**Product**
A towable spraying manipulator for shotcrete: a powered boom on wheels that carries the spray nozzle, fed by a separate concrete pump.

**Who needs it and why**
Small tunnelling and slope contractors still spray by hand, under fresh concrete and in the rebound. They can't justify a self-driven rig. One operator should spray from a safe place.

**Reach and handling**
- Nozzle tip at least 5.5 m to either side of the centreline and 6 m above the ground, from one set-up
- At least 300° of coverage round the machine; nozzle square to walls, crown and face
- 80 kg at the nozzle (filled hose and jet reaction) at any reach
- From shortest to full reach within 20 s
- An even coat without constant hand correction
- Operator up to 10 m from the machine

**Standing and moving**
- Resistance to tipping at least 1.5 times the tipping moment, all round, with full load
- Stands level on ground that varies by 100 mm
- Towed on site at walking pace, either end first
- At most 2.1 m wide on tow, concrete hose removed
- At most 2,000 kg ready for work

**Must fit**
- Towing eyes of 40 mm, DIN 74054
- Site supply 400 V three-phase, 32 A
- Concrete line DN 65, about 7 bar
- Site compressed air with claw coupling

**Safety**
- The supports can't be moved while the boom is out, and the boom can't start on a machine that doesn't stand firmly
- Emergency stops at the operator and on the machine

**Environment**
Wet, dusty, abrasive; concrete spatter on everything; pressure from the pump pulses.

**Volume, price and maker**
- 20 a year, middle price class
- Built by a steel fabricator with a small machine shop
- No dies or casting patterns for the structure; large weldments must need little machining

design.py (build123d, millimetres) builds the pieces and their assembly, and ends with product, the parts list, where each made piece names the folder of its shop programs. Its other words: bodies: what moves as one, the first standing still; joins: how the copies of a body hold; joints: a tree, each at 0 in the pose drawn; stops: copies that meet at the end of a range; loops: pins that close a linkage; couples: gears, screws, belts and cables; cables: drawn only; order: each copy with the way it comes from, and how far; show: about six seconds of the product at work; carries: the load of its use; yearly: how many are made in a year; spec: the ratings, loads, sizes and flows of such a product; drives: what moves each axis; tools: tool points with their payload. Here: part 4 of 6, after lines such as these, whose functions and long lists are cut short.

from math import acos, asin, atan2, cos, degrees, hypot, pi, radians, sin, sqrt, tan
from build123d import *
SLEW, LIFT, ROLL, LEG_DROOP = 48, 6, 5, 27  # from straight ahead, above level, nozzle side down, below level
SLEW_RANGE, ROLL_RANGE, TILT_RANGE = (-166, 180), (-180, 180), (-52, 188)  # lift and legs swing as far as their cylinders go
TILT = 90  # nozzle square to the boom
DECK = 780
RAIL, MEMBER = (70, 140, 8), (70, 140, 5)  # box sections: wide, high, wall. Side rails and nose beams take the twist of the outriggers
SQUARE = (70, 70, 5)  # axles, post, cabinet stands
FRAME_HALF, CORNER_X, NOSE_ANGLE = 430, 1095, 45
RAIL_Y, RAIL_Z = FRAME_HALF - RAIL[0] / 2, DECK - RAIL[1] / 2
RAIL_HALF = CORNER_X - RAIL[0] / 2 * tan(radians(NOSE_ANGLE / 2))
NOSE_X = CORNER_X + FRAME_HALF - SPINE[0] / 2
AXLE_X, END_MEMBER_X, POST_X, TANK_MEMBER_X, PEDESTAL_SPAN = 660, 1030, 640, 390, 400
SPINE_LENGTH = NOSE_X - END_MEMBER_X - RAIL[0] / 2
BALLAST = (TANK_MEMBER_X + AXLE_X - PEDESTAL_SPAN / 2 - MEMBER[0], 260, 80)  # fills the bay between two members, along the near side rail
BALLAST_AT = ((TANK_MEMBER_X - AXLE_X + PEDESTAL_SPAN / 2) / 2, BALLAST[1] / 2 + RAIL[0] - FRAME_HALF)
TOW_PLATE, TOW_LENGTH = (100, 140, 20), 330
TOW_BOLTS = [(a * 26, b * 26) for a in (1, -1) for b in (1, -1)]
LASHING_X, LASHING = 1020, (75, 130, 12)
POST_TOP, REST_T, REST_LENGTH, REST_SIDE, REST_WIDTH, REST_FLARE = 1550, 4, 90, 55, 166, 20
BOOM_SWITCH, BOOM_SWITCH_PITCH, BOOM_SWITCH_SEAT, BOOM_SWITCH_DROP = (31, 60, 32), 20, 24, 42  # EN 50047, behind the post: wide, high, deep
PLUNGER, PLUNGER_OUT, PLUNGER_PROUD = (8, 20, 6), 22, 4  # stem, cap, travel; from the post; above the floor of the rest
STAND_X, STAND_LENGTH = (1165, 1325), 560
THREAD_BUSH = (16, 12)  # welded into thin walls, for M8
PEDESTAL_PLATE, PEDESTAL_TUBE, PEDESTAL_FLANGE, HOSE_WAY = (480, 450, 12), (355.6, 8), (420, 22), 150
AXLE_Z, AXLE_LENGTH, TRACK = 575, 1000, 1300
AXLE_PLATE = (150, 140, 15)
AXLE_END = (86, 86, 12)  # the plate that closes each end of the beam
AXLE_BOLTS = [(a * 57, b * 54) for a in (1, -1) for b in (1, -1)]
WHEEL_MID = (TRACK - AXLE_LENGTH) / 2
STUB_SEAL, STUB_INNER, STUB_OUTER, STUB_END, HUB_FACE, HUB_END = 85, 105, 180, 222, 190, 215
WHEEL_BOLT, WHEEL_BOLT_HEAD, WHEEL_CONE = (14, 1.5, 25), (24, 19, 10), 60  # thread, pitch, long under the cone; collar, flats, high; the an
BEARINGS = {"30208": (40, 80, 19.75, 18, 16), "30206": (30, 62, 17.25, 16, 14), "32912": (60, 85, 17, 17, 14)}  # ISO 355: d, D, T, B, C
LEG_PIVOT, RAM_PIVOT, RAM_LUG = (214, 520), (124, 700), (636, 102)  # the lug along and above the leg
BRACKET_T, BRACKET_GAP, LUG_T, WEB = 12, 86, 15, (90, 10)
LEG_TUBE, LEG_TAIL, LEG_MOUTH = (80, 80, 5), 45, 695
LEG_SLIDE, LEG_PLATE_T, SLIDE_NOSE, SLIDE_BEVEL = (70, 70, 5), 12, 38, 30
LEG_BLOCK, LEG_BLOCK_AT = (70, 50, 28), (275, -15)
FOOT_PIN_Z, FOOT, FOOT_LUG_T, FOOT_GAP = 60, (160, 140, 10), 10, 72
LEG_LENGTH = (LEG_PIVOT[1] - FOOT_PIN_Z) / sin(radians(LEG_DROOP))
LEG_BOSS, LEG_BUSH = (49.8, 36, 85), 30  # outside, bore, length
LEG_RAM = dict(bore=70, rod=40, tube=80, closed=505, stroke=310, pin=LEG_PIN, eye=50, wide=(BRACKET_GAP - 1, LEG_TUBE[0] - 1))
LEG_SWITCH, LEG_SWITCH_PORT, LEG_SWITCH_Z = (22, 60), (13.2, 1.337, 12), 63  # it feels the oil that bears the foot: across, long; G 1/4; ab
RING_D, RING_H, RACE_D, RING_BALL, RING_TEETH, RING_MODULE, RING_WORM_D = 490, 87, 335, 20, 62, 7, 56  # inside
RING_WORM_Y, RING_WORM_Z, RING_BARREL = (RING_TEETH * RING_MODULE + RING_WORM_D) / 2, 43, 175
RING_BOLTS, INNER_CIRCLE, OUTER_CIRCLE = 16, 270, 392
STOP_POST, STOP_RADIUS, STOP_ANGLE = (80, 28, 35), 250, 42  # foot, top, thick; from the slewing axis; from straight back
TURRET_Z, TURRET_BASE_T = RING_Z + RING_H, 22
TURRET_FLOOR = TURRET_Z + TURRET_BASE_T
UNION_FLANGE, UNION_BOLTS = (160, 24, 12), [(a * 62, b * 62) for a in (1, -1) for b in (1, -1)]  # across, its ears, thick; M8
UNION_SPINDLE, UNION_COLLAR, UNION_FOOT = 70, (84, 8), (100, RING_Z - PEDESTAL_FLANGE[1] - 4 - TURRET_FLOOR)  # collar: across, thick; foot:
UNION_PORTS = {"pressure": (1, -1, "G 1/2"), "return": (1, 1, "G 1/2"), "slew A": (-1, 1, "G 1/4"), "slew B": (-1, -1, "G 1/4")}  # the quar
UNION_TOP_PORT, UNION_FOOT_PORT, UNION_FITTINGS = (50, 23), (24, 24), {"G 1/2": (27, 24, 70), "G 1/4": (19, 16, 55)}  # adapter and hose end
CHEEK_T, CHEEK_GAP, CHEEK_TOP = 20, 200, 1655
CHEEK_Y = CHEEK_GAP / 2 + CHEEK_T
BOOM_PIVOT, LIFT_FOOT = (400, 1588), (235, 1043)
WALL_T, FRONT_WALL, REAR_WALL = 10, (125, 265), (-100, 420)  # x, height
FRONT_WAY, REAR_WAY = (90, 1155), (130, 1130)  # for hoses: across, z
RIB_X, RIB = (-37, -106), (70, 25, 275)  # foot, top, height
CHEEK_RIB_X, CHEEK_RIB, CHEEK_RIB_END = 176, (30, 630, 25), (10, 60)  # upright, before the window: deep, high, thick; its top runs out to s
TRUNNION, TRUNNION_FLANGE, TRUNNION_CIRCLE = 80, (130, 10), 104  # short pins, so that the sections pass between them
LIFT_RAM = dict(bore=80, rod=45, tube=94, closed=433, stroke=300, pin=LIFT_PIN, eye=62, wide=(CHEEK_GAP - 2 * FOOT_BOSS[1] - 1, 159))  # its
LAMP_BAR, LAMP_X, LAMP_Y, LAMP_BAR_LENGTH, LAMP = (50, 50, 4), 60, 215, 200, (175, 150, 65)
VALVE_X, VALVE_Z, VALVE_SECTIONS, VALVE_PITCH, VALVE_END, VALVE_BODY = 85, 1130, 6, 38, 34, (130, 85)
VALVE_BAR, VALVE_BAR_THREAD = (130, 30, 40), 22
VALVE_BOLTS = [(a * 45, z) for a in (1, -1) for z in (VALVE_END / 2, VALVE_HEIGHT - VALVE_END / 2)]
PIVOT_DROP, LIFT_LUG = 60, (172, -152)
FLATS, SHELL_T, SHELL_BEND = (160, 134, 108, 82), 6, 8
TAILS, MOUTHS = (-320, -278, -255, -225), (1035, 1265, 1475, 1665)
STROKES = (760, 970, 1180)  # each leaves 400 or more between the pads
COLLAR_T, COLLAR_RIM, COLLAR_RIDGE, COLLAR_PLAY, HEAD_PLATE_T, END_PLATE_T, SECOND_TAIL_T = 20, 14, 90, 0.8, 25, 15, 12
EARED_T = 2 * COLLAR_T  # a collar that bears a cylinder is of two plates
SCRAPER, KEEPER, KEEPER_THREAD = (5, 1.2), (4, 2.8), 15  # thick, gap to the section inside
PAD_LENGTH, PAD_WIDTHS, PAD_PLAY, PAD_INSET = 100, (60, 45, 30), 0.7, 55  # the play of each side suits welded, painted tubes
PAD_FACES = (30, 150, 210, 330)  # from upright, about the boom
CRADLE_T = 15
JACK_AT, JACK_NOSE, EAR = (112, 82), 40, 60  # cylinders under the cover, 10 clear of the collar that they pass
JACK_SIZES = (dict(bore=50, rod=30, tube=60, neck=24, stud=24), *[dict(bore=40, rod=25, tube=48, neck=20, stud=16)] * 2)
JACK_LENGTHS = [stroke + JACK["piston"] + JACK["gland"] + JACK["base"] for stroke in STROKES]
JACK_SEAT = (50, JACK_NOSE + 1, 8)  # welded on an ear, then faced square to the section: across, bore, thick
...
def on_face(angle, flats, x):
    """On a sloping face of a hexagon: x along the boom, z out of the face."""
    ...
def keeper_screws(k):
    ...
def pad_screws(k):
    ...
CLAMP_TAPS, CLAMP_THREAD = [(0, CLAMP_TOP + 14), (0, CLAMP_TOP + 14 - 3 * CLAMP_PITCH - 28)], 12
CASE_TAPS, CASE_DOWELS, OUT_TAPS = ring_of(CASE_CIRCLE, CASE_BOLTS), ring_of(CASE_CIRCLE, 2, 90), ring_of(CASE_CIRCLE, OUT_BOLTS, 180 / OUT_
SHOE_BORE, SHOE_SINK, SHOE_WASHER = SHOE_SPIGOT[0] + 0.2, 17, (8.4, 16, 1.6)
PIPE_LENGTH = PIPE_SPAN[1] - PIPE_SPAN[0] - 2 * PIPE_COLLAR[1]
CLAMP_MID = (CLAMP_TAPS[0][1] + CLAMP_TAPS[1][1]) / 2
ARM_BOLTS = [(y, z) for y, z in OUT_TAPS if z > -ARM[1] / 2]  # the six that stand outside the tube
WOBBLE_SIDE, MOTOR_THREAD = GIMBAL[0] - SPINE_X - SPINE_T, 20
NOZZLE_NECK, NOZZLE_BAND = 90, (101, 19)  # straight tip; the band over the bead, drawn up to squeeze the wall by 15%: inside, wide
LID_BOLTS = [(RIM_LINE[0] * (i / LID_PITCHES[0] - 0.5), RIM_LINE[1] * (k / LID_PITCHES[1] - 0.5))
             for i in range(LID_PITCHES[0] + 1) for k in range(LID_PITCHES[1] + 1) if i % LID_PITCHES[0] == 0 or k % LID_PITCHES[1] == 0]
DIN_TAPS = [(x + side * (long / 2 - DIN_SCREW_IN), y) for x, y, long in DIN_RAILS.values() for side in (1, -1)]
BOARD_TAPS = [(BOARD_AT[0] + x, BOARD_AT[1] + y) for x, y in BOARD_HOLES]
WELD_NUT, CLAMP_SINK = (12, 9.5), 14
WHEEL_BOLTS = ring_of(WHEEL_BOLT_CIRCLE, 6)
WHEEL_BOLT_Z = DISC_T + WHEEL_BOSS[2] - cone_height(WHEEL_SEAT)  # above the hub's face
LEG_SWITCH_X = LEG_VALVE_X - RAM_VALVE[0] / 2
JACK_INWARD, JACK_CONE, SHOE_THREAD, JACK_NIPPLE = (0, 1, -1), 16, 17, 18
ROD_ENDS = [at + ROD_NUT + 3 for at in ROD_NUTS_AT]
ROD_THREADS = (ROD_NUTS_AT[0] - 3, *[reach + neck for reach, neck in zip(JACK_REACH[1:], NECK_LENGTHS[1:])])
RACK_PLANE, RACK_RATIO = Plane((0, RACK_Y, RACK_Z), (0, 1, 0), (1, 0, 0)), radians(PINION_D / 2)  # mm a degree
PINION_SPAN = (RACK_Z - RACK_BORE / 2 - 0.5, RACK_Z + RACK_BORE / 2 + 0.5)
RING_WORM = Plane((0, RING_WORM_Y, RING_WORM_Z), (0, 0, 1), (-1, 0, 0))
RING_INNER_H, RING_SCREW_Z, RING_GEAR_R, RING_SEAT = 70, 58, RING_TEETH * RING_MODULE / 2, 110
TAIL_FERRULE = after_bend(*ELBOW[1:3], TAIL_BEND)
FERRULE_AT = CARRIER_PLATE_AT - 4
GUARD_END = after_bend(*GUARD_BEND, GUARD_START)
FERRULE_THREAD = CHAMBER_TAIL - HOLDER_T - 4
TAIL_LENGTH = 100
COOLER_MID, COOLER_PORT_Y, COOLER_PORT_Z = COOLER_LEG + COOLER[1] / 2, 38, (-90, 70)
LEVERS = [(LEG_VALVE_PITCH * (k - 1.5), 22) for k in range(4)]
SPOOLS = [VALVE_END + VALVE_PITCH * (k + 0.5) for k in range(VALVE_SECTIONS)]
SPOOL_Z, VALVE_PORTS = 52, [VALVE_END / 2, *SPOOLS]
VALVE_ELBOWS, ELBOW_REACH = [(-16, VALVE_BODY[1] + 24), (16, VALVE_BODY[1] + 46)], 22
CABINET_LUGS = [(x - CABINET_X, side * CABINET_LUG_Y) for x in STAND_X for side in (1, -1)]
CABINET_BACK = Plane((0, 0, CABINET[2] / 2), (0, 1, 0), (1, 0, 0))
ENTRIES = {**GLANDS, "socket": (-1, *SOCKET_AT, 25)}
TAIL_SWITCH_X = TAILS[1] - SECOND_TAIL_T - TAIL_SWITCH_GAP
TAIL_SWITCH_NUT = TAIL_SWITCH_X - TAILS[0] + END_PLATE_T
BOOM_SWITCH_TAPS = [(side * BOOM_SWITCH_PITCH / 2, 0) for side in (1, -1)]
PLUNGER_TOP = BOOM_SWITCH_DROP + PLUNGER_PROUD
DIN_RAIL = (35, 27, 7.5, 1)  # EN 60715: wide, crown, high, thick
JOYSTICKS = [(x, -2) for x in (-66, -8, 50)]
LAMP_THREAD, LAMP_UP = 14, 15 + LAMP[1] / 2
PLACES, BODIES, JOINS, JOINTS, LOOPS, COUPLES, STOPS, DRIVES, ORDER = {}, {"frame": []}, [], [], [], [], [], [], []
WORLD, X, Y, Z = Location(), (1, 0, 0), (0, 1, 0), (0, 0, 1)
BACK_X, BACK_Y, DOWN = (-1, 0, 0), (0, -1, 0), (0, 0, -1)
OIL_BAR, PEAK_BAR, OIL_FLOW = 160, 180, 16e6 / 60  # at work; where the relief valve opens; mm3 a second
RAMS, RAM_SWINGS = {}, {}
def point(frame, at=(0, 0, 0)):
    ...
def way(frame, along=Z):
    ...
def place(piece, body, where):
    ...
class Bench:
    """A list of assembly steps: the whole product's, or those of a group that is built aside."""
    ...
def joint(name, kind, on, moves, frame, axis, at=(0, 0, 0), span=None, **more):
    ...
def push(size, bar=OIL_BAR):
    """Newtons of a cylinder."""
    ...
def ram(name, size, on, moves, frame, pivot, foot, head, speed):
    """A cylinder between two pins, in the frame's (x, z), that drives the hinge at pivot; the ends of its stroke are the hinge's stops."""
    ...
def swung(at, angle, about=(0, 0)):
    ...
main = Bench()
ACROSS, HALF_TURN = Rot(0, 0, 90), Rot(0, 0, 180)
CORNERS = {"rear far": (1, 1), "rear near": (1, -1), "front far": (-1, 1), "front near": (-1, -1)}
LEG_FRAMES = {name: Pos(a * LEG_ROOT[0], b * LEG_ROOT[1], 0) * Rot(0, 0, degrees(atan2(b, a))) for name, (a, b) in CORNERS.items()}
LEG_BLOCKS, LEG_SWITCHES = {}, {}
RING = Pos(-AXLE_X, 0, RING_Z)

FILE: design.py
def weld_frame():
    """MAG fillet welds in a jig."""
    far = main.fit("Side rail", "frame", Pos(0, RAIL_Y, RAIL_Z))
    members = {x: main.fit(piece, "frame", Pos(x, 0, RAIL_Z) * ACROSS, BACK_X, 20, to=[far]) for piece, x in (
        ("Cross member", -END_MEMBER_X), ("Cross member", -AXLE_X - PEDESTAL_SPAN / 2), ("Cross member", -AXLE_X + PEDESTAL_SPAN / 2),
        ("Tank member", TANK_MEMBER_X), ("Cross member", POST_X), ("Tank member", END_MEMBER_X))}
    near = main.fit("Side rail", "frame", HALF_TURN * Pos(0, RAIL_Y, RAIL_Z), Y, to=members.values())
    main.fit("Ballast slab", "frame", Pos(*BALLAST_AT, RAIL_Z - BALLAST[2] / 2), Z, RAIL[1], to=[near, members[-AXLE_X + PEDESTAL_SPAN / 2], members[TANK_MEMBER_X]])
    rails, spines, beams = {1: far, -1: near}, {}, {}
    for a, end in ((1, WORLD), (-1, HALF_TURN)):
        spines[a] = main.fit("Spine", "frame", end * Pos(NOSE_X - SPINE_LENGTH, 0, RAIL_Z), X, to=[members[a * END_MEMBER_X]])
        for b, flip in ((a, WORLD), (-a, OVER)):
            beams[a, b] = main.fit("Nose beam", "frame", end * Pos(0, 0, RAIL_Z) * flip * Pos(RAIL_HALF, RAIL_Y, 0) * Rot(0, 0, -NOSE_ANGLE), Y, 100, to=[rails[b], spines[a]])
        main.fit("Tow plate", "frame", end * Pos(0, 0, RAIL_Z) * facing_x(NOSE_X), to=[spines[a]])
    for name, (a, b) in CORNERS.items():
        plates = [main.fit("Leg bracket", "frame", LEG_FRAMES[name] * facing_y(y), X, to=[beams[a, b]]) for y in (BRACKET_GAP / 2 + BRACKET_T, -BRACKET_GAP / 2)]
        main.fit("Bracket web", "frame", LEG_FRAMES[name] * Pos(WEB[0] / 2, 0, DECK - WEB[1]), to=plates)
        main.fit("Lashing lug", "frame", Pos(a * LASHING_X, b * FRAME_HALF, RAIL_Z) * Rot(0, 0, 90 * b) * facing_y(LASHING[2] / 2), X, to=[rails[b]])
        main.fit("Axle seat", "frame", Pos(a * AXLE_X, b * RAIL_Y, DECK - RAIL[1] - AXLE_PLATE[2]), DOWN, to=[rails[b]])
    pedestal = Bench("pedestal")
    flange = pedestal.fit("Pedestal flange", "frame", RING * Pos(0, 0, -PEDESTAL_FLANGE[1]))
    tube = pedestal.fit("Pedestal tube", "frame", Pos(-AXLE_X, 0, DECK + PEDESTAL_PLATE[2]), DOWN, to=[flange])
    plate = pedestal.fit("Pedestal plate", "frame", Pos(-AXLE_X, 0, DECK), DOWN, to=[tube])
    main.take(pedestal)
    JOINS.extend([plate, members[-AXLE_X + a * PEDESTAL_SPAN / 2], "weld"] for a in (1, -1))
    main.fit("Slew stop", "frame", Pos(-AXLE_X, 0, DECK + PEDESTAL_PLATE[2]) * Rot(0, 0, STOP_ANGLE) * facing_x(STOP_RADIUS), to=[plate, flange])
    post = main.fit("Rest post", "frame", Pos(POST_X, 0, DECK) * Rot(0, -90, 0), X, to=[members[POST_X]])
    main.fit("Boom rest", "frame", Pos(POST_X, 0, POST_TOP), to=[post])
    for a in (1, -1):
        main.fit("Motor rail", "frame", Pos(MOTOR_RAIL_X, MOTOR_Y + a * MOTOR_TRACK / 2, DECK), to=[members[POST_X], members[END_MEMBER_X]])
    for x in STAND_X:
        stand = main.fit("Cabinet stand", "frame", Pos(x, 0, DECK + SQUARE[1] / 2) * ACROSS, to=[spines[1]])
        for side in (1, -1):
            main.fit("Thread bush", "frame", Pos(x, side * CABINET_LUG_Y, CABINET_Z - THREAD_BUSH[1]), to=[stand])
    for x in (TANK_MEMBER_X, END_MEMBER_X):
        for y in SKID_Y:
            main.fit("Thread bush", "frame", Pos(x, y, DECK - THREAD_BUSH[1]), to=[members[x]])
    main.fit("Valve shelf", "frame", Pos(*SHELF_AT, DECK), to=[far])
    main.fit("Remote holder", "frame", Pos(REMOTE_AT[0], 0, REMOTE_HOLDER_Z) * facing_y(-FRAME_HALF), to=[near])
    for end in (WORLD, HALF_TURN):
        seat = end * Pos(0, 0, RAIL_Z) * facing_x(NOSE_X + TOW_PLATE[2])
        main.fit("Towing eye", "frame", seat)
        main.screws("Screw M12x30", "frame", seat, TOW_BOLTS, 14)


def fit_axle(a):
    axle, middle = Bench("rear axle" if a > 0 else "front axle"), Pos(a * AXLE_X, 0, AXLE_Z)
    beam = axle.fit("Axle beam", "frame", middle * ACROSS)
    stubs = {b: middle * Rot(-90 * b, 0, 0) * Pos(0, 0, AXLE_LENGTH / 2) for b in (1, -1)}
    for b, stub in stubs.items():
        end = axle.fit("Axle end plate", "frame", stub * Pos(0, 0, -AXLE_END[2]), to=[beam])
        axle.fit("Stub axle", "frame", stub, Z, 80, to=[end])
        axle.fit("Axle plate", "frame", middle * Pos(0, b * RAIL_Y, SQUARE[1] / 2), to=[beam])
    main.take(axle, side=DOWN)
    for b, stub in stubs.items():
        main.screws("Bolt M12x30", "frame", middle * Pos(0, b * RAIL_Y, SQUARE[1] / 2) * OVER, AXLE_BOLTS)
        body = next(name for name, corner in CORNERS.items() if corner == (a, b)) + " wheel"
        bench = Bench(body + " hub")
        hub = bench.fit("Hub", body, stub)
        bench.bearing("30208", stub * Pos(0, 0, STUB_INNER + BEARINGS["30208"][2]) * OVER, body, "frame", Z, 40, hub)
        bench.fit("Hub seal", body, stub * Pos(0, 0, STUB_SEAL + 10), DOWN, 12, to=[hub], by="press")
        main.take(bench, stub, Z, 140)
        main.bearing("30206", stub * Pos(0, 0, STUB_OUTER), body, "frame", Z, 50, hub)
        nut = STUB_OUTER + BEARINGS["30206"][2]
        main.fit("Hub washer", "frame", stub * Pos(0, 0, nut), Z, 30)
        main.fit("Hub nut", "frame", stub * Pos(0, 0, nut + 4), Z, 30)
        main.fit("Hub cap", body, stub * Pos(0, 0, HUB_END), Z, 25, to=[hub], by="press")
        main.put([place(piece, body, stub * Pos(0, 0, WHEEL_MID)) for piece in ("Wheel rim", "Tyre")], stub, Z, 220)
        main.screws("Wheel bolt", body, stub, WHEEL_BOLTS, HUB_FACE + WHEEL_BOLT_Z, travel=WHEEL_BOLT[2] + 10)
        joint(body, "hinge", "frame", body, stub, Z, (0, 0, WHEEL_MID))

def fit_outrigger(corner):
    frame, name, foot, wheel_side = LEG_FRAMES[corner], corner + " leg", corner + " foot", CORNERS[corner][0] * CORNERS[corner][1]
    leg = frame * Pos(LEG_PIVOT[0], 0, LEG_PIVOT[1]) * Rot(0, LEG_DROOP, 0)
    bench = Bench(name)
    tube = bench.fit("Leg tube", name, leg)
    boss = bench.fit("Leg boss", name, leg * facing_y(LEG_BOSS[2] / 2), Z, 90, to=[tube])
    plate = bench.fit("Leg plate", name, leg * facing_x(LEG_MOUTH - LEG_PLATE_T), to=[tube])
    bench.fit("Leg slide", name, leg, X, to=[plate])
    LEG_BLOCKS[corner] = leg * Pos(LEG_BLOCK_AT[0], 0, LEG_BLOCK_AT[1]) * Rot(-90 * wheel_side, 0, 0) * Pos(0, 0, LEG_TUBE[0] / 2)
    bench.fit("Leg block", name, LEG_BLOCKS[corner], to=[tube])
    for y, side in ((LEG_TUBE[0] / 2 + LUG_T, DOWN), (-LEG_TUBE[0] / 2, Z)):
        bench.fit("Leg lug", name, leg * Pos(RAM_LUG[0], 0, RAM_LUG[1]) * facing_y(y), side, to=[tube])
    for turn in (WORLD, HALF_TURN):
        bench.fit("Leg bush", name, leg * turn * facing_y(LEG_BUSH - LEG_BOSS[2] / 2), Z, LEG_BUSH + 5, to=[boss], by="press")
    bench.fit("Grease nipple", name, leg * Rot(0, -90, 0) * Pos(0, 0, LEG_BOSS[0] / 2), Z, 40)
    main.take(bench, leg, X, 150)
    main.pin("Leg pin", "frame", frame, LEG_PIVOT)
    head = swung(RAM_LUG, -LEG_DROOP, LEG_PIVOT)
    main.put(ram(name, LEG_RAM, "frame", name, frame, LEG_PIVOT, RAM_PIVOT, head, 10), RAMS[name], Z, 160)
    main.pin("Leg pin", "frame", frame, RAM_PIVOT)
    main.pin("Leg pin", name, frame, head)
    LEG_SWITCHES[corner] = RAMS[name] * Pos(LEG_SWITCH_X, 0, LEG_SWITCH_Z) * Rot(0, -90, 0)
    main.fit("Leg switch", name + " barrel", LEG_SWITCHES[corner], Z, LEG_SWITCH_PORT[2] + 4)
    ankle = frame * Pos(swung((LEG_LENGTH, 0), -LEG_DROOP, LEG_PIVOT)[0], 0, FOOT_PIN_Z)
    bench = Bench(foot)
    sole = bench.fit("Foot plate", foot, ankle * Pos(0, 0, -FOOT_PIN_Z))
    for y in (FOOT_GAP / 2 + FOOT_LUG_T, -FOOT_GAP / 2):
        bench.fit("Foot lug", foot, ankle * facing_y(y), Y, to=[sole])
    main.take(bench, ankle, X, 130)
    main.pin("Foot pin", foot, ankle, (0, 0))
    joint(name, "hinge", "frame", name, leg, Y, span=RAM_SWINGS[name])
    joint(foot, "hinge", name, foot, ankle, Y, slack=True)


MOTOR = Plane((MOTOR_FACE, MOTOR_Y, MOTOR_Z), (0, -1, 0), (-1, 0, 0)).location
PUMP, TANK_FRAME = MOTOR * Pos(0, 0, BELL_LENGTH), Pos(*TANK_AT, TANK_Z)
COOLER_FRAME, FILTER, LEVEL_SWITCH = Pos(*COOLER_AT, LID_Z), Pos(*FILTER_AT, LID_Z), Pos(*SWITCH_AT, LID_Z)
LEG_VALVE, LINE_FILTER = Pos(*LEG_VALVE_AT, DECK + SHELF[2]), Pos(*LINE_FILTER_AT, DECK + SHELF[2])
COOLER_IN, COOLER_OUT = (COOLER_FRAME * Pos(side * (COOLER[0] / 2 + 35), COOLER_PORT_Y, COOLER_MID + z) * Rot(0, 90 * side, 0) * ACROSS for side, z in zip((-1, 1), COOLER_PORT_Z))
TANK_ENDS = [TANK_FRAME * facing_x(x) for x in (TANK_T - TANK[0] / 2, TANK[0] / 2 - 2 * TANK_T)]
SUCTION, SIGHT = TANK_ENDS[0] * Pos(*TANK_PORT, TANK_BOSS[1] / 2) * OVER, TANK_ENDS[1] * Pos(*SIGHT_PORT, TANK_T - TANK_BOSS[1] / 2)
DRAIN, SUCTION_TAIL = TANK_FRAME * Pos(DRAIN_X, 0, 0) * OVER, SUCTION * Pos(0, 0, TANK_BOSS[1] + PORT_SEAL[3])
REMOTE_FRAME = Pos(REMOTE_AT[0], 0, REMOTE_AT[1]) * facing_y(-FRAME_HALF - REMOTE_HOLDER[2])


def fit_power_pack():
    bench = Bench("tank")
    shell = bench.fit("Tank shell", "frame", TANK_FRAME)
    bench.fit("Tank baffle", "frame", TANK_FRAME * Pos(0, 0, TANK_T) * facing_x(0), Y, TANK[2], to=[shell])
    walls = [bench.fit(piece, "frame", end, side, 20, to=[shell]) for piece, end, side in zip(("Tank end", "Tank rear end"), TANK_ENDS, (DOWN, Z))]
    for boss, wall in zip((SUCTION, SIGHT, DRAIN), (*walls, shell)):
        bench.fit("Tank boss", "frame", boss, Z, 20, to=[wall])
    bench.fit("Tank rim", "frame", TANK_FRAME * Pos(0, 0, TANK[2]), to=[shell, *walls])
    for y in SKID_Y:
        bench.fit("Tank skid", "frame", Pos(TANK_AT[0], y, DECK), DOWN, to=[shell])
    main.take(bench)
    main.screws("Bolt M8x16", "frame", WORLD, [(x, y) for x in (TANK_MEMBER_X, END_MEMBER_X) for y in SKID_Y], TANK_Z)
    main.tail("frame", SUCTION_TAIL)
    main.fit("Sight glass", "frame", SIGHT * Pos(0, 0, TANK_BOSS[1]), Z, 16)
    main.fit("Drain plug", "frame", DRAIN * Pos(0, 0, TANK_BOSS[1]), Z, 16)
    main.fit("Strainer", "frame", SUCTION * OVER, Z, 30, then=(0, TANK[2], 0))
    main.fit("Tank gasket", "frame", TANK_FRAME * Pos(0, 0, TANK[2] + TANK_RIM[1]))
    main.fit("Tank lid", "frame", Pos(*TANK_AT, LID_Z - TANK_LID_T))
    main.screws("Bolt M8x16", "frame", Pos(*TANK_AT, LID_Z), LID_BOLTS)
    main.put([place("Cooler shroud", "frame", COOLER_FRAME), place("Cooler core", "frame", COOLER_FRAME), place("Cooler fan", "frame", COOLER_FRAME * Pos(0, 0, COOLER_MID) * facing_y(-70)),
              place("Cooler elbow", "frame", COOLER_IN), place("Cooler tail", "frame", COOLER_OUT)])
    main.screws("Screw M8x12", "frame", COOLER_FRAME, COOLER_BOLTS, 4)
    main.fit("Return filter", "frame", FILTER, Z, 180)
    main.screws("Screw M8x20", "frame", FILTER, FILTER_BOLTS, 12)
    main.fit("Filler", "frame", Pos(*FILLER_AT, LID_Z), Z, 20)
    main.fit("Level switch", "frame", LEVEL_SWITCH, Z, 180)
    bench = Bench("pump set")
    motor = [place("Pump motor", "frame", MOTOR), place("Pump motor rotor", "pump rotor", MOTOR)]
    bench.put(motor)
    coupling = bench.fit("Coupling", "pump rotor", MOTOR, Z, 50, to=[motor[1]], by="press")
    bench.fit("Bell housing", "frame", MOTOR, Z, 130)
    bench.screws("Screw M12x25", "frame", MOTOR, BELL_BOLTS, 12)
    pump = [place("Gear pump", "frame", PUMP), place("Pump shaft", "pump rotor", PUMP)]
    bench.put(pump, PUMP, Z, 55)
    JOINS.append([pump[1], coupling, "press"])
    bench.screws("Screw M8x30", "frame", PUMP, PUMP_BOLTS, 16)
    main.take(bench, travel=400)
    main.screws("Screw M10x30", "frame", WORLD, [(MOTOR_FACE + x, MOTOR_Y + a * MOTOR_TRACK / 2) for x in MOTOR_FEET for a in (1, -1)], DECK + MOTOR_RAIL[2] + 16)
    joint("pump", "hinge", "frame", "pump rotor", MOTOR, Z)
    DRIVES.append({"joint": "pump", "by": motor, "rated": 36, "peak": 80, "speed": 8700})
    valve = main.fit("Leg valve", "frame", LEG_VALVE)
    for at in LEVERS:
        main.fit("Lever knob", "frame", LEG_VALVE * Pos(*at, 195), Z, 25, to=[valve], by="press")
    main.screws("Screw M8x16", "frame", LEG_VALVE, LEG_VALVE_BOLTS, 8)
    main.fit("Line filter", "frame", LINE_FILTER)
    main.screws("Screw M8x20", "frame", LINE_FILTER, LINE_FILTER_BOLTS, 12)


BOX = Pos(CABINET_X, 0, CABINET_Z)
PANEL_FRAME = BOX * CABINET_BACK.location * Pos(0, 0, CABINET_T + PANEL_STAND)
PANEL_FACE, DOOR = PANEL_FRAME * Pos(0, 0, PANEL[2]), BOX * CABINET_BACK.location * Pos(0, 0, CABINET[0])
BOARD_FRAME = PANEL_FACE * Pos(*BOARD_AT, BOARD_STAND)
EARTH_STUDS = [PANEL_FACE * Pos(*EARTH_AT), DOOR * Pos(*DOOR_EARTH_AT, DOOR_BOSS) * OVER, BOX * Pos(*BODY_EARTH_AT, BODY_BOSS),
               Pos(MOTOR_RAIL_X + FRAME_EARTH_X, MOTOR_Y - MOTOR_TRACK / 2, DECK + MOTOR_RAIL[2])]
ENTRY_FRAMES = {name: BOX * Pos(x, side * CABINET[1] / 2, z) * Rot(-90 * side, 0, 0) for name, (side, x, z, d) in ENTRIES.items()}
BOOM_SWITCH_FRAME = Pos(0, 0, POST_TOP - BOOM_SWITCH_DROP) * facing_x(POST_X + SQUARE[0] / 2)


def fit_cabinet():
    main.fit("Cabinet", "frame", BOX)
    main.screws("Screw M8x16", "frame", BOX, CABINET_LUGS, 4)
    for name, (*_, d) in GLANDS.items():
        main.fit(f"Gland M{d}", "frame", ENTRY_FRAMES[name], Z, 12)
    main.fit("Remote socket", "frame", ENTRY_FRAMES["socket"], Z, 12)
    bench = Bench("switch panel")
    bench.fit("Mounting panel", "frame", PANEL_FRAME)
    rails = {name: bench.fit(name, "frame", PANEL_FACE * Pos(x, y, 0)) for name, (x, y, _) in DIN_RAILS.items()}
    for name, (rail, x, *_) in DEVICES.items():
        bench.fit(name, "frame", PANEL_FACE * Pos(x, DIN_RAILS[rail][1], 0), Z, 20, to=[rails[rail]], by="snap")
    bench.screws("Screw M4x6", "frame", PANEL_FACE, DIN_TAPS, DIN_RAIL[3])
    bench.fit("Earth stud", "frame", EARTH_STUDS[0], Z, 10)
    bench.put([place("Standoff", "frame", PANEL_FACE * Pos(*at)) for at in BOARD_TAPS], PANEL_FACE, Z, 8)
    bench.fit("Driver board", "frame", BOARD_FRAME)
    bench.screws("Screw M3x6", "frame", BOARD_FRAME, BOARD_HOLES, BOARD[2])
    main.take(bench, side=X, travel=CABINET[0])
    main.screws("Screw M6x16", "frame", PANEL_FACE, PANEL_SCREWS)
    for where in EARTH_STUDS[2:]:
        main.fit("Earth stud", "frame", where, Z, 10)
    bench = Bench("door")
    bench.fit("Cabinet door", "frame", DOOR)
    bench.fit("Earth stud", "frame", EARTH_STUDS[1], Z, 10)
    for piece, at in (("Stop button", STOP_AT), ("Isolator", ISOLATOR_AT), ("Start button", START_AT), ("Off button", OFF_AT), ("Key switch", KEY_AT)):
        bench.fit(piece, "frame", DOOR * Pos(*at, DOOR_T), Z, 60)
        bench.fit("Panel nut", "frame", DOOR * Pos(*at, DOOR_T - CABINET_T) * OVER, Z, 60)
    main.take(bench, side=X, travel=60)
    main.screws("Screw M6x30", "frame", DOOR, DOOR_SCREWS, DOOR_T)


def fit_boom_switch():
    main.put([place("Boom switch", "frame", BOOM_SWITCH_FRAME), place("Switch plunger", "plunger", BOOM_SWITCH_FRAME)], BOOM_SWITCH_FRAME)
    main.screws("Screw M4x30", "frame", BOOM_SWITCH_FRAME, BOOM_SWITCH_TAPS, BOOM_SWITCH_SEAT)
    joint("plunger", "slide", "frame", "plunger", BOOM_SWITCH_FRAME, BACK_Y, (0, PLUNGER_TOP, PLUNGER_OUT), (0, PLUNGER[2]), holds_by="load")


def hang_remote():
    """The operator lifts it off its holder, and works from beside the jet."""
    face = REMOTE_FRAME * Pos(0, 0, REMOTE[2])
    main.put([place("Remote case", "remote", REMOTE_FRAME), *[place("Joystick", "remote", face * Pos(*at)) for at in JOYSTICKS],
              place("Remote stop", "remote", face * Pos(0, 48)), place("Remote key", "remote", face * Pos(52, 48))], travel=200)
    joint("remote", "slide", "frame", "remote", REMOTE_FRAME, Y, span=(0, 150), loose=True)


TURRET = Pos(-AXLE_X, 0, 0) * Rot(0, 0, 180 + SLEW)
SLEW_WORM = RING * RING_WORM.location
SLEW_MOTOR_FRAME = SLEW_WORM * Pos(0, 0, RING_BARREL)
UNION_UPPER, UNION_LOWER = TURRET * Pos(0, 0, TURRET_FLOOR), Pos(-AXLE_X, 0, TURRET_FLOOR)
VALVE = TURRET * Pos(VALVE_X, 0, VALVE_Z) * facing_y(-CHEEK_Y - VALVE_BAR[2])
LAMP_FRAME = TURRET * Pos(LAMP_X, LAMP_Y, CHEEK_TOP + LAMP_BAR[1])


def oil_motor(bench, kind, size, case_body, shaft_body, where, screw, turn=0):
    parts = [place(f"{kind} motor", case_body, where), place(f"{kind} motor shaft", shaft_body, where * Rot(0, 0, turn))]
    bench.put(parts, where, Z, size["reach"] + 4)
    bench.screws(screw, case_body, where, [(0, size["bolts"] / 2), (0, -size["bolts"] / 2)], MOTOR_FLANGE_T)
    return parts


def fit_turret():
    gear, worm = place("Slew ring", "turret", RING * Rot(0, 0, 180 + SLEW)), place("Slew worm", "slew worm", SLEW_WORM)
    seats = [SLEW_WORM * turn * Pos(0, 0, -RING_SEAT - BEARINGS["30206"][2]) for turn in (WORLD, OVER)]
    main.put([gear, worm, *[place(piece, "frame", RING) for piece in ("Slew housing", "Slew balls", "Slew seal")],
              *[place("Slew worm cup", "frame", seat) for seat in seats], *[place("Slew worm cone", "slew worm", seat) for seat in seats]])
    main.screws("Screw M16x80", "frame", RING, ring_of(INNER_CIRCLE, RING_BOLTS), RING_SCREW_Z, travel=RING_H + 30)
    motor = oil_motor(main, "Slew", SLEW_MOTOR, "frame", "slew worm", SLEW_MOTOR_FRAME, "Screw M12x25")
    bench = Bench("turret")
    base = bench.fit("Turret base", "turret", TURRET * Pos(0, 0, TURRET_Z))
    cheeks = {}
    for side, back in ((1, CHEEK_Y), (-1, -CHEEK_GAP / 2)):
        cheeks[side] = bench.fit("Turret cheek", "turret", TURRET * facing_y(back), Y, to=[base])
        bench.fit("Lift boss", "turret", TURRET * Pos(LIFT_FOOT[0], 0, LIFT_FOOT[1]) * Rot(90 * side, 0, 0) * Pos(0, 0, -CHEEK_GAP / 2), Z, 20, to=[cheeks[side]])
        for x in RIB_X:
            bench.fit("Turret rib", "turret", TURRET * Pos(x, side * CHEEK_Y, TURRET_FLOOR) * Rot(0, 0, 90 * side) * facing_y(WALL_T / 2), X, to=[cheeks[side], base])
        bench.fit("Cheek rib", "turret", TURRET * Pos(CHEEK_RIB_X, side * CHEEK_Y, TURRET_FLOOR) * Rot(0, 0, 90 * side) * facing_y(CHEEK_RIB[2] / 2), X, to=[cheeks[side], base])
    for piece, (x, high) in (("Turret front wall", FRONT_WALL), ("Turret rear wall", REAR_WALL)):
        bench.fit(piece, "turret", TURRET * Pos(0, 0, TURRET_FLOOR + high / 2) * facing_x(x), Y, 700, to=[base, *cheeks.values()])
    bench.fit("Lamp bar", "turret", TURRET * Pos(LAMP_X, 0, CHEEK_TOP + LAMP_BAR[1] / 2) * ACROSS, to=[cheeks[1]])
    for _, y in VALVE_BOLTS[:2]:
        bench.fit("Valve bar", "turret", VALVE * Pos(0, y, -VALVE_BAR[2]), to=[cheeks[-1]])
    for piece, (x, _), (_, z) in (("Front grommet", FRONT_WALL, FRONT_WAY), ("Rear grommet", REAR_WALL, REAR_WAY)):
        bench.fit(piece, "turret", TURRET * Pos(0, 0, z) * facing_x(x), Z, 16)
    main.take(bench)
    main.screws("Screw M16x45", "turret", TURRET, [at for at in ring_of(OUTER_CIRCLE, RING_BOLTS) if abs(at[1]) < CHEEK_Y], TURRET_FLOOR, travel=CHEEK_TOP - TURRET_Z + 100)
    main.screws("Screw M16x45", "turret", TURRET, [at for at in ring_of(OUTER_CIRCLE, RING_BOLTS) if abs(at[1]) > CHEEK_Y], TURRET_FLOOR, inward=True, aside=(0, 3))
    main.put([place("Rotary union housing", "turret", UNION_UPPER), place("Rotary union spindle", "frame", UNION_LOWER)], travel=CHEEK_TOP - DECK + 100)
    main.screws("Screw M8x25", "turret", UNION_UPPER, UNION_BOLTS, UNION_FLANGE[2])
    main.put([place("Boom valve", "turret", VALVE), place("Valve coils", "turret", VALVE * facing_x(-VALVE_BODY[0] / 2) * Pos(0, 80, 0) * OVER),
              *[place("Valve boot", "turret", VALVE * facing_x(VALVE_BODY[0] / 2 + 75) * Pos(y, SPOOL_Z, 0)) for y in SPOOLS]], VALVE)
    main.screws("Screw M8x100", "turret", VALVE, VALVE_BOLTS, VALVE_BODY[1])
    main.put([place("Lamp housing", "turret", LAMP_FRAME), place("Lamp lens", "turret", LAMP_FRAME * Pos(0, 0, LAMP_UP) * facing_x(LAMP[2] / 2 - 5))])
    main.screws("Screw M10x16", "turret", LAMP_FRAME * OVER, [(0, 0)], LAMP_BAR[2], travel=LAMP_BAR[1] + 16)
    joint("slew", "hinge", "frame", "turret", RING, Z, (0, 0, RING_WORM_Z), [v - SLEW for v in SLEW_RANGE])
    STOPS.extend({"joint": "slew", "at": v - SLEW, "between": [base, "Slew stop-1"]} for v in SLEW_RANGE)
    joint("slew worm", "hinge", "frame", "slew worm", SLEW_WORM, Z)
    COUPLES.append({"follows": "slew worm", "drive": "slew", "ratio": -RING_TEETH, "between": [worm, gear], "unit": True})
    DRIVES.append({"joint": "slew", "by": motor, "rated": 5000, "peak": 7000, "speed": 8, "brake": True})  # 160 cm3 at 100 bar, 215 N m x 62 x 0.38


BOOM = TURRET * Pos(BOOM_PIVOT[0], 0, BOOM_PIVOT[1]) * Rot(0, -LIFT, 0) * Pos(0, 0, PIVOT_DROP)
SECTIONS = ("boom", "second section", "third section", "tip section")
ROLL_DRIVE = BOOM * facing_x(MOUTHS[3] + HEAD_PLATE_T)
HEAD = BOOM * Rot(-ROLL, 0, 0)
HOLDER = HEAD * Pos(TILT_X, 0, 0)
TILT_DRIVE = HOLDER * Pos(0, 0, TILT_Z) * Rot(0, 0, -90)
PIVOT = HOLDER * Pos(*GIMBAL) * Rot(-90, 0, 0)
CARRIER = PIVOT * Rot(-CONE, 0, 0)
JET = CARRIER * Pos(NOZZLE_OFFSET, 0, 0)
WOBBLE_MOTOR = HOLDER * Pos(GIMBAL[0], 0, GIMBAL[2]) * facing_y(WOBBLE_FACE)
AIR_CROSS = JET * Pos(CROSS_AT, 0, SLEEVE_AT)
JACKET_FRAME = JET * Pos(0, 0, CARRIER_PLATE_AT + HOLDER_T)
AIR_TAILS = [frame * Rot(90 * side, 0, 0) * Pos(0, 0, out + PORT_SEAL[3]) for side in (1, -1) for frame, out in ((AIR_CROSS, CROSS_LENGTH_AIR / 2), (JACKET_FRAME * Pos(0, 0, JACKET[1] / 2), SPOT_FACE[1]))]
JACKS = [BOOM * facing_x(JACK_SHOULDERS[0]) * OVER, *[BOOM * facing_x(JACK_SHOULDERS[k]) * Pos(-JACK_INWARD[k] * JACK_AT[0], JACK_AT[1], 0) for k in (1, 2)]]
ROD_BLOCK_FRAME = JACKS[0] * Pos(0, 0, JACK_REACH[0] + NECK_LENGTHS[0])
TAIL_SWITCH_FRAME = BOOM * facing_x(TAIL_SWITCH_X) * Pos(*TAIL_SWITCH_AT) * OVER
HANGERS = [BOOM * Pos(x, -flats / 2, HANGER_Z) * OVER for x, flats in zip(HANGER_X, FLATS)]
WELD_PLATES = [where * Pos(0, out, HANGER[1]) * turn for where, out, turn in zip(HANGERS, HANGER_OUT, (ACROSS, WORLD, WORLD))]
BUNDLE_CLAMPS = [plate * Pos(0, 0, WELD_PLATE[2] + BUNDLE_CLAMP[2]) for plate in WELD_PLATES]
PIPE_ENDS = [BOOM * Pos(x, *PIPE_AT) * Rot(0, 90 * side, 0) * Rot(0, 0, 90 * side) for x, side in zip(PIPE_SPAN, (-1, 1))]
HOSE_TAILS = [end * HALF_TURN for end in PIPE_ENDS]
COMB = BOOM * Pos(MOUTHS[3] + HEAD_PLATE_T + CLAMP_BAR[0] / 2, 0, CLAMP_MID) * facing_y(CLAMP_BAR[1] / 2)


def actuator(bench, kind, frame, fixed, moving, turn, span):
    """Puts a rotary actuator on its dowels; its output stands turned by so many degrees."""
    name, output, slide = kind.lower(), frame * Rot(0, 0, turn), kind.lower() + " rack"
    unit, seats = Bench(name + " actuator"), [frame * Pos(0, 0, PINION_SPAN[0]) * OVER, frame * Pos(0, 0, PINION_SPAN[1])]
    case, shaft = place(f"{kind} case", fixed, frame), place(f"{kind} output", moving, output)
    rack = place(f"{kind} rack", slide, frame * Pos(-RACK_RATIO * sum(span) / 2, 0, 0))
    seal = place(f"{kind} seal", fixed, frame * Pos(0, 0, CASE_H) * OVER)
    unit.put([case, shaft, rack, seal, *[place(f"{kind} bearing {part}", body, seat) for seat in seats for part, body in (("cup", fixed), ("cone", moving))]])
    JOINS.append([seal, case, "press"])
    unit.dowels(fixed, frame * OVER, CASE_DOWELS, case)
    bench.take(unit, frame)
    joint(name, "hinge", fixed, moving, frame, Z, (0, 0, RACK_Z), span)
    joint(slide, "slide", fixed, slide, frame, X, (0, RACK_Y, RACK_Z), [RACK_RATIO * v for v in span])
    COUPLES.append({"follows": slide, "drive": name, "ratio": RACK_RATIO, "between": [rack, shaft], "unit": True})
    STOPS.extend({"joint": axis, "at": round(ratio * v, 2), "between": [rack, case]} for axis, ratio in ((name, 1), (slide, RACK_RATIO)) for v in span)
    rated, peak = (round(0.85 * push({"bore": RACK_BORE}, bar) * PINION_D / 2000, -1) for bar in (OIL_BAR, PEAK_BAR))
    DRIVES.append({"joint": name, "by": [case, shaft], "rated": rated, "peak": peak, "speed": 40, "brake": True})

def weld_section(k, shell, collar):
    """Two halves, whose edges form a 60 degree vee along ridge and keel, welded right through on a copper backing bar; then the collar at the mouth."""
    bench, body = Bench(SECTIONS[k]), SECTIONS[k]
    halves = [bench.fit(shell, body, BOOM)]
    halves.append(bench.fit(shell, body, BOOM * OVER, Y, to=halves))
    plates = []
    for back in ((COLLAR_T,), (EARED_T, COLLAR_T), (EARED_T, COLLAR_T), (0,))[k]:
        plates.append(bench.fit(collar, body, BOOM * facing_x(MOUTHS[k] - back), Z, back + 10, to=halves + plates))
    if k in (1, 2):
        bench.fit("Jack seat", body, JACKS[k] * Pos(0, 0, JACK_SEAT[2]) * OVER, Z, 20, to=plates[:1])
    if k < len(HANGERS):
        root = bench.fit("Short hanger" if k == 2 else "Hose hanger", body, HANGERS[k], Y, to=halves[1:])
        bench.fit("Weld plate", body, WELD_PLATES[k], to=[root])
    return bench, halves


def tail_pads(bench, k, kind, halves):
    for angle in PAD_FACES:
        bench.fit(f"{kind} tail pad", SECTIONS[k], BOOM * on_face(angle, FLATS[k], TAILS[k] + PAD_INSET), Z, 20, to=[halves[angle > 180]], by="press")


def nest(bench, k, inner, kind):
    """Slides the next smaller section into section k, and closes the mouth with pads, scraper and keeper."""
    bench.take(inner, BOOM, X, MOUTHS[k] - TAILS[k + 1] + 60)
    for angle in PAD_FACES:
        bench.fit(f"{kind} mouth pad", SECTIONS[k], BOOM * on_face(angle, FLATS[k] - 2 * SHELL_T, MOUTHS[k]), X, PAD_LENGTH + 5)
    way_in = dict(side=X, travel=100) if k else dict(travel=SHOE_RAIL_SPAN[1] - MOUTHS[0] + 1, then=(100, 0, 0))  # at the base, round the ends of the shoe rails
    for turn in (WORLD, HALF_TURN):
        mouth = BOOM * facing_x(MOUTHS[k]) * turn
        bench.fit(f"{kind} scraper", SECTIONS[k], mouth, **way_in)
        bench.fit(f"{kind} keeper", SECTIONS[k], mouth * Pos(0, 0, SCRAPER[0]), **way_in)
        bench.screws("Screw M6x20", SECTIONS[k], mouth, keeper_screws(k)[:4], SCRAPER[0] + KEEPER[0], inward=k == 1)
        bench.screws("Screw M4x16", SECTIONS[k], mouth, pad_screws(k)[:2], SCRAPER[0] + KEEPER[0])


def jack(bench, k, kind, travel):
    """Telescope cylinder k, which drives section k + 1 out of section k. Its forces are those of drawing in; it has the pump to itself, since the stages run in turn."""
    carries, pushes = (SECTIONS[1], SECTIONS[0]) if k == 0 else (SECTIONS[k], SECTIONS[k + 1])
    parts = [place(f"{kind} jack barrel", carries, JACKS[k]), place(f"{kind} jack rod", pushes, JACKS[k])]
    bench.fit("Ring nut", carries, JACKS[k] * Pos(0, 0, JACK_SEATS[k]), Y, 100)
    if k == 0:
        bench.put(parts, JACKS[k], DOWN, travel)
        bench.fit("Rod sleeve", pushes, JACKS[k] * Pos(0, 0, JACK_REACH[k]), Z, ROD_ENDS[k] - JACK_REACH[k] + 5)
    else:
        # It goes in with its valves uppermost, and is then turned inward.
        bench.fit("Push washer", pushes, JACKS[k] * Pos(0, 0, JACK_REACH[k]), Y, 100)
        bench.put(parts, JACKS[k], DOWN, travel, turn={"at": point(JACKS[k]), "axis": way(JACKS[k]), "angle": 90 * JACK_INWARD[k]})
        bench.fit("Pull washer", pushes, JACKS[k] * Pos(0, 0, ROD_THREADS[k]), Z, 35)
        bench.fit("Rod nut", pushes, JACKS[k] * Pos(0, 0, ROD_NUTS_AT[k]), Z, 25)
        tail = JACKS[k] * Pos(0, 0, -JACK_LENGTHS[k]) * OVER
        bench.fit("Jack shoe", carries, tail, Z, 40)
        bench.fit("Shoe washer", carries, tail * Pos(0, 0, SHOE_SPIGOT[1]), Z, 15)
        bench.screws("Screw M8x16", carries, tail, [(0, 0)], SHOE_SPIGOT[1] + SHOE_WASHER[2], travel=30)
    name = f"telescope {k + 1}"
    joint(name, "slide", SECTIONS[k], SECTIONS[k + 1], BOOM, X, (MOUTHS[k], 0, 0), (0, STROKES[k]))
    STOPS.extend({"joint": name, "at": at, "between": parts} for at in (0, STROKES[k]))
    size = JACK_SIZES[k]
    pull, speed = 0.9 * push(size) * (1 - (size["rod"] / size["bore"]) ** 2), 0.95 * OIL_FLOW / (pi / 4 * size["bore"] ** 2)
    DRIVES.append({"joint": name, "by": parts, "rated": round(pull, -2), "peak": round(pull * PEAK_BAR / OIL_BAR, -2), "speed": round(speed, -1), "brake": True})


def fit_boom():
    tip, halves = weld_section(3, "Tip shell", "Head plate")
    tail_pads(tip, 3, "Tip", halves)
    actuator(tip, "Roll", ROLL_DRIVE, SECTIONS[3], "head arm", -ROLL, [v + ROLL for v in ROLL_RANGE])
    tip.screws("Screw M10x45", SECTIONS[3], ROLL_DRIVE * OVER, CASE_TAPS, HEAD_PLATE_T, inward=True)
    for turn in (HALF_TURN, WORLD):
        tip.put([place("Hose comb", SECTIONS[3], COMB * turn)], COMB, X, 20)
    tip.put([place("Comb washer", SECTIONS[3], ROLL_DRIVE * Pos(*at, CLAMP_BAR[0])) for at in CLAMP_TAPS], ROLL_DRIVE, Z, 10)
    tip.screws("Screw M6x40", SECTIONS[3], ROLL_DRIVE, CLAMP_TAPS, CLAMP_BAR[0] + CLAMP_WASHER[2])
    third, halves = weld_section(2, "Third shell", "Third collar")
    tail_pads(third, 2, "Third", halves)
    nest(third, 2, tip, "Third")
    second, halves = weld_section(1, "Second shell", "Second collar")
    second.fit("Second tail plate", SECTIONS[1], BOOM * facing_x(TAILS[1] - SECOND_TAIL_T), DOWN, to=halves)
    tail_pads(second, 1, "Second", halves)
    jack(second, 0, "First", MOUTHS[1] - TAILS[1] + 100)
    nest(second, 1, third, "Second")
    base, halves = weld_section(0, "Base shell", "Base collar")
    base.fit("Base tail plate", "boom", BOOM * facing_x(TAILS[0] - END_PLATE_T), DOWN, to=halves)
    cradles = []
    for piece, half, side, back in zip(("Cradle plate", "Far cradle plate"), halves, (1, -1), (FLATS[0] / 2 + CRADLE_T, -FLATS[0] / 2)):
        cradles.append(base.fit(piece, "boom", BOOM * facing_y(back), (0, 0, -side), to=[half]))
        brackets = [base.fit("Cover bracket", "boom", BOOM * Pos(x, 0, 0) * Rot(0, 0, 90 - 90 * side) * facing_x(-COVER_BRACKET_T / 2), X, to=[half]) for x in COVER_BRACKET_X]
        base.fit("Shoe rail", "boom", BOOM * Pos(0, side * JACK_AT[0], SHOE_RAIL_TOP - SHOE_RAIL[1] / 2), to=brackets)
    saddles = [BOOM * Pos(x, *PIPE_AT) * facing_x(-SADDLE_T / 2) for x in SADDLE_X]
    for piece, where, root in zip(("Rear saddle", "Front saddle"), saddles, (cradles[0], halves[0])):
        base.fit(piece, "boom", where, X, to=[root])
    trunnions = [BOOM * Pos(0, 0, -PIVOT_DROP) * Rot(-90 * side, 0, 0) for side in (1, -1)]
    for where, cradle in zip(trunnions, cradles):
        base.fit("Trunnion bush", "boom", where * Pos(0, 0, FLATS[0] / 2 + CRADLE_T), Z, 25, to=[cradle], by="press")
    nest(base, 0, second, "Base")
    for k, kind in ((1, "Second"), (2, "Third")):
        jack(base, k, kind, round(ROD_ENDS[k]) + 5)
    base.fit("Rod block", "boom", ROD_BLOCK_FRAME, Z, 70)
    base.fit("Stem nut", "boom", JACKS[0] * Pos(0, 0, ROD_NUTS_AT[0]), Z, 25)
    base.fit("Telescope switch", "boom", TAIL_SWITCH_FRAME, Z, TAIL_SWITCH_NUT + 5)
    for body, where in zip(SECTIONS, BUNDLE_CLAMPS):
        base.fit("Bundle clamp", body, where * OVER, DOWN, 20)
        base.fit("Bundle clamp", body, where, Z, 20)
        base.screws("Screw M6x45", body, where, BUNDLE_BOLTS, BUNDLE_CLAMP[2] - CLAMP_SINK)
    head = swung((LIFT_LUG[0], LIFT_LUG[1] + PIVOT_DROP), LIFT, BOOM_PIVOT)
    main.put(ram("lift", LIFT_RAM, "turret", "boom", TURRET, BOOM_PIVOT, LIFT_FOOT, head, 6), TURRET, X, 400)
    main.pin("Lift foot pin", "turret", TURRET * HALF_TURN, (-LIFT_FOOT[0], LIFT_FOOT[1]))
    main.take(base, travel=400)
    for side in (1, -1):
        seat = TURRET * Pos(BOOM_PIVOT[0], 0, BOOM_PIVOT[1]) * Rot(-90 * side, 0, 0) * Pos(0, 0, CHEEK_Y)
        main.fit("Trunnion pin", "turret", seat)
        main.screws("Screw M10x25", "turret", seat, TRUNNION_BOLTS, TRUNNION_FLANGE[1])
        main.fit("Grease nipple", "turret", seat * Pos(0, 0, TRUNNION_FLANGE[1]), Z, 10)
    main.pin("Lift rod pin", "boom", TURRET, head)
    joint("lift", "hinge", "turret", "boom", BOOM, BACK_Y, (0, 0, -PIVOT_DROP), RAM_SWINGS["lift"])
    line = Bench("concrete pipe")
    pipe = line.fit("Concrete pipe", "boom", PIPE_ENDS[0] * Pos(0, 0, -PIPE_COLLAR[1] - PIPE_LENGTH))
    collars = [line.fit("Pipe collar", "boom", end * Pos(0, 0, -PIPE_COLLAR[1]), to=[pipe]) for end in PIPE_ENDS]
    for piece, end, where, collar_name, turn in zip(("Rear hose tail", "Front hose tail"), PIPE_ENDS, HOSE_TAILS, collars, (HALF_TURN, WORLD)):
        line.clamp("coupling", "boom", end * turn, [line.fit(piece, "boom", where), collar_name])
    main.take(line, BOOM, Z, 300)
    for where in saddles:
        main.fit("Saddle cap", "boom", where, Y, 60, to=[pipe], by="clamp")
        main.screws("Screw M8x30", "boom", where * Rot(-90, 0, 0), [(a * SADDLE_SCREW, -SADDLE_T / 2) for a in (1, -1)], SADDLE_EAR)
    main.fit("Boom cover", "boom", BOOM, Z, 120)
    for turn in (WORLD, HALF_TURN):
        main.screws("Button screw M6x12", "boom", BOOM * Pos(sum(COVER_BRACKET_X) / 2, 0, 0) * turn * facing_y(-COVER_HALF - COVER_T), [(x - sum(COVER_BRACKET_X) / 2, COVER_SCREW_Z) for x in COVER_BRACKET_X])


def fit_head():
    arm, seat = Bench("head arm"), HEAD * facing_x(ARM_FROM - ARM_FLANGE[2])
    flange = arm.fit("Arm flange", "head arm", seat)
    tube = arm.fit("Arm tube", "head arm", HEAD * Pos(ARM_FROM, 0, -ARM_DROP), X, to=[flange])
    arm.fit("Arm cap", "head arm", HEAD * Pos(0, 0, -ARM_DROP) * facing_x(ARM_FROM + ARM_LENGTH), to=[tube])
    arm.fit("Arm floor", "head arm", TILT_DRIVE * Pos(0, 0, -FLOOR_T), DOWN, to=[tube])
    arm.dowels("head arm", seat, [OUT_DOWEL], flange, DOWN)
    main.take(arm, HEAD, X)
    main.screws("Screw M10x30", "head arm", HEAD * facing_x(ARM_FROM), ARM_BOLTS)
    actuator(main, "Tilt", TILT_DRIVE, "head arm", "holder", 90, [v - TILT for v in TILT_RANGE])
    main.screws("Screw M10x35", "head arm", TILT_DRIVE * OVER, CASE_TAPS, FLOOR_T)
    holder = Bench("holder")
    plate = holder.fit("Holder plate", "holder", HOLDER * Pos(0, 0, HOLDER_Z))
    spine = holder.fit("Holder spine", "holder", HOLDER * facing_x(SPINE_X), BACK_Y, to=[plate])
    eye = holder.fit("Pivot plate", "holder", PIVOT * Pos(0, 0, PIVOT_FACE - GIMBAL[1]), X, to=[spine])
    holder.fit("Pivot stud", "holder", PIVOT, Z, 60, to=[eye])
    holder.dowels("holder", HOLDER * Pos(0, 0, HOLDER_Z), [OUT_DOWEL], plate, DOWN)
    carrier = Bench("carrier")
    shaft = carrier.fit("Carrier shaft", "nozzle", CARRIER * ACROSS)
    carrier.fit("Carrier plate", "nozzle", JET * Pos(0, 0, CARRIER_PLATE_AT), DOWN, to=[shaft])
    yokes = [place("Joint yoke", "holder", PIVOT), place("Joint yoke", "nozzle", CARRIER * ACROSS * OVER)]
    carrier.put([*yokes, place("Joint cross", "gimbal", CARRIER)], CARRIER, Z, YOKE[3] + 4)
    carrier.fit("Spring pin", "nozzle", CARRIER * Pos(0, 0, -YOKE[4]) * facing_x(-YOKE[0] / 2), DOWN, YOKE[0] + 4, to=[yokes[1], shaft], by="press")
    holder.take(carrier, PIVOT, DOWN, YOKE[3], then=(120, 0, 0))
    holder.fit("Spring pin", "holder", PIVOT * Pos(0, 0, YOKE[4]) * facing_y(YOKE[0] / 2), Z, YOKE[0] + 4, to=[yokes[0], "Pivot stud-1"], by="press")
    eccentric, ball = Bench("eccentric"), CARRIER * Pos(0, 0, -CRANK_REACH)
    crank_frame = PIVOT * Pos(0, 0, CRANK_FROM - GIMBAL[1]) * Rot(0, 0, -90)
    crank = eccentric.fit("Wobble crank", "crank", crank_frame)
    race = place("Ball race", "crank", ball * Rot(CONE, 0, 0))
    eccentric.put([race, place("Ball ring", "nozzle", ball)], PIVOT, Z, 15)
    JOINS.append([race, crank, "press"])
    block_frame = PIVOT * Pos(0, 0, WOBBLE_FACE - GIMBAL[1])
    rings = [place(f"Crank bearing {ring}", body, block_frame * Pos(0, 0, WOBBLE_BLOCK[2] - CRANK_BEARING[2])) for ring, body in (("inner", "crank"), ("outer", "holder"))]
    eccentric.put(rings, PIVOT, DOWN, CRANK_LENGTH)
    JOINS.append([rings[0], crank, "press"])
    eccentric.fit("Wobble housing", "holder", block_frame, DOWN, WOBBLE_BLOCK[2], to=rings[1:], by="press")
    motor = oil_motor(eccentric, "Head", HEAD_MOTOR, "holder", "crank", WOBBLE_MOTOR, "Screw M8x25", 90)
    holder.take(eccentric, CARRIER, DOWN, 13, then=(120, 0, 0))
    holder.screws("Screw M10x30", "holder", block_frame * HALF_TURN * facing_x(WOBBLE_SIDE), WOBBLE_BOLTS, SPINE_T)
    main.take(holder, HOLDER, Z, 200)
    main.screws("Screw M10x30", "holder", HOLDER, OUT_TAPS, HOLDER_Z + SPINE_T)
    mixer = Bench("mixer")
    chamber = mixer.fit("Mixing chamber", "nozzle", JACKET_FRAME)
    for z in O_RING_AT:
        mixer.fit("O-ring", "nozzle", JACKET_FRAME * Pos(0, 0, z), Z, JACKET[1] + CHAMBER_NOSE[1])
    mixer.fit("Air jacket", "nozzle", JACKET_FRAME, Z, JACKET[1] + CHAMBER_NOSE[1] + 5)
    main.take(mixer, JET, Z, CHAMBER_TAIL + 5)
    main.fit("Face plate", "nozzle", JACKET_FRAME * Pos(0, 0, JACKET[1]), Z, CHAMBER_NOSE[1] + 5)
    main.screws("Screw M8x120", "nozzle", JACKET_FRAME, TIE_BOLTS, JACKET[1] + FACE_PLATE_T)
    nozzle = main.fit("Nozzle", "nozzle", JET * Pos(0, 0, NOZZLE_FROM), Z, NOZZLE_SOCKET + 5, to=[chamber], by="clamp")
    main.fit("Nozzle band", "nozzle", JET * Pos(0, 0, NOZZLE_FROM + BEAD_AT - NOZZLE_BAND[1] / 2), Z, NOZZLE_LENGTH, to=[nozzle], by="clamp")
    hose = [place(piece, "nozzle", JET * Pos(0, 0, z)) for piece, z in (("Hose ferrule", FERRULE_AT), ("Hose end", 0), ("Bend guard", 0), ("Hose nut", FERRULE_AT))]
    line = Bench("hose end")
    line.put(hose)
    JOINS.append([hose[0], hose[1], "crimp"])
    line.clamp("sleeve", "nozzle", JET * Pos(0, 0, SLEEVE_AT), hose[1:2])
    line.clamp("guard", "nozzle", JET * Pos(0, 0, GUARD_CLAMP_AT), hose[1:2])
    main.take(line, JET, DOWN, FERRULE_THREAD + 4, then=(200, 0, 0))
    main.fit("Air cross", "nozzle", AIR_CROSS, X, 20)
    for where in AIR_TAILS:
        main.tail("nozzle", where)
    joint("wobble", "hinge", "holder", "crank", crank_frame, Z)
    joint("nod", "hinge", "holder", "gimbal", PIVOT, X, span=(-1, 2 * CONE + 1))
    joint("sway", "hinge", "gimbal", "nozzle", CARRIER, Y, span=(-CONE - 1, CONE + 1))
    LOOPS.append({"between": ["nozzle", "crank"], "at": point(ball), "type": "ball"})
    DRIVES.append({"joint": "wobble", "by": motor, "rated": 46, "peak": 58, "speed": 360})


weld_frame()
for sign in (1, -1):
    fit_axle(sign)
for corner_name in CORNERS:
    fit_outrigger(corner_name)
fit_power_pack()
fit_cabinet()
fit_boom_switch()
fit_turret()
fit_boom()
fit_head()
hang_remote()


def copies(piece, shape):
    return [where * shape for where in PLACES[piece]]


# ======== Hoses and cables

CABLES, LEG_HOSE_D, SUPPLY_HOSE_D, UNDER_FRAME = [], 11, 19, DECK - RAIL[1] - 14
SUPPLY_LINES, SLEW_LINES = ("pressure", "return"), ("slew A", "slew B")


def on(body, frame, *places):
    """Stations on one body: (x, y, z), and after them the direction where it is fixed."""
    return [[body, point(frame, p[:3]), *(way(frame, Vector(d).normalized()) for d in p[3:])] for p in places]


def hose(d, *runs, finish="black rubber"):
    through = [list(station) for run in runs for station in run]
    for before, here, after in zip(through, through[1:], through[2:]):
        if len(here) < 3:
            coming, going = Vector(here[1]) - Vector(before[1]), Vector(after[1]) - Vector(here[1])
            here.append([round(v, 4) for v in (coming.normalized() * going.length + going.normalized() * coming.length).normalized()])
    CABLES.append({"d": d, "finish": finish, "through": through})
    return through


def tie(piece, hoses, stations):
    """Cable ties round one hose or a pair, at these of their stations; the hoses run straight through each."""
    for n in sorted(stations, reverse=True):
        (body, first, along), (_, last, other) = hoses[0][n], hoses[-1][n]
        middle, ahead = (Vector(first) + Vector(last)) / 2, (Vector(along) + Vector(other)).normalized()
        aside = Vector(way(BOOM, Y))
        main.put([place(piece, body, Plane(middle, aside - ahead * aside.dot(ahead), ahead).location)], in_place="tied")
        for through in hoses:
            through[n:n + 1] = [[body, [round(v, 3) for v in Vector(through[n][1]) + ahead * side * TIE[0]], [round(v, 4) for v in ahead]] for side in (-1, 1)]


def lay_concrete_and_air():
    """The feed hose ends on the ground: the concrete pump is a machine of its own."""
    rear, front = (tail * TAIL_FERRULE.location for tail in HOSE_TAILS)
    floor = HOSE_D / 2
    hose(HOSE_D, on("nozzle", JET * GUARD_END.location, (0, 0, GUARD_STRAIGHT, Z)), on("tip section", BOOM, (2630, -485, -560), (2395, -725, -690), (2145, -980, -730)),
         on("third section", BOOM, (1890, -1230, -775)), on("second section", BOOM, (1640, -1425, -935)),
         on("boom", BOOM, (1395, -1485, -1190), (1205, -1310, -1425), (1145, -970, -1510), (1205, -625, -1460), (1335, -305, -1350), (1490, -20, -1200), (1590, 215, -950), (1545, 305, -610), (1365, 265, -305)),
         on("boom", front, (0, 0, ELBOW[3], DOWN), (0, 0, 12, DOWN)))
    hose(HOSE_D, on("boom", rear, (0, 0, 12, Z), (0, 0, ELBOW[3], Z)), on("turret", TURRET, (-30, 215, 1340), (-290, 215, 1010)),
         on("frame", WORLD, (-290, 20, 700), (-250, -90, 330), (-60, -330, 75), (450, -611, floor), (925, -553, floor), (1475, -335, floor), (1880, -10, floor), (2350, 420, floor, (1, 1, 0))))
    for side, (cross, jacket) in ((-1, AIR_TAILS[:2]), (1, AIR_TAILS[2:])):
        middle = (CROSS_AT / 2, side * 350, (SLEEVE_AT + CARRIER_PLATE_AT + HOLDER_T + JACKET[1] / 2) / 2, (-CROSS_AT, 0, 246))
        hose(AIR_HOSE_D, on("nozzle", cross, (0, 0, TAIL_LENGTH, Z)), on("nozzle", JET, middle), on("nozzle", jacket, (0, 0, TAIL_LENGTH, DOWN)))


def elbow(section, k, toward=BACK_X):
    """Port k of a section of the boom valve; section 0 takes pressure and return."""
    x, z = VALVE_ELBOWS[k]
    return on("turret", VALVE, (x - ELBOW_REACH, VALVE_PORTS[section], z, toward))


def union_port(name, upper):
    """Where a hose ends on the rotary union: on its housing, or under its spindle."""
    (a, b, size), (x, y) = UNION_PORTS[name], UNION_TOP_PORT if upper else UNION_FOOT_PORT
    long = UNION_FITTINGS[size][2]
    if upper:
        return on("turret", UNION_UPPER, (a * x, b * y, UNION_FLANGE[2] + long, Z))
    return on("frame", UNION_LOWER, (a * x, b * y, UNION_FOOT[1] - long, Z))
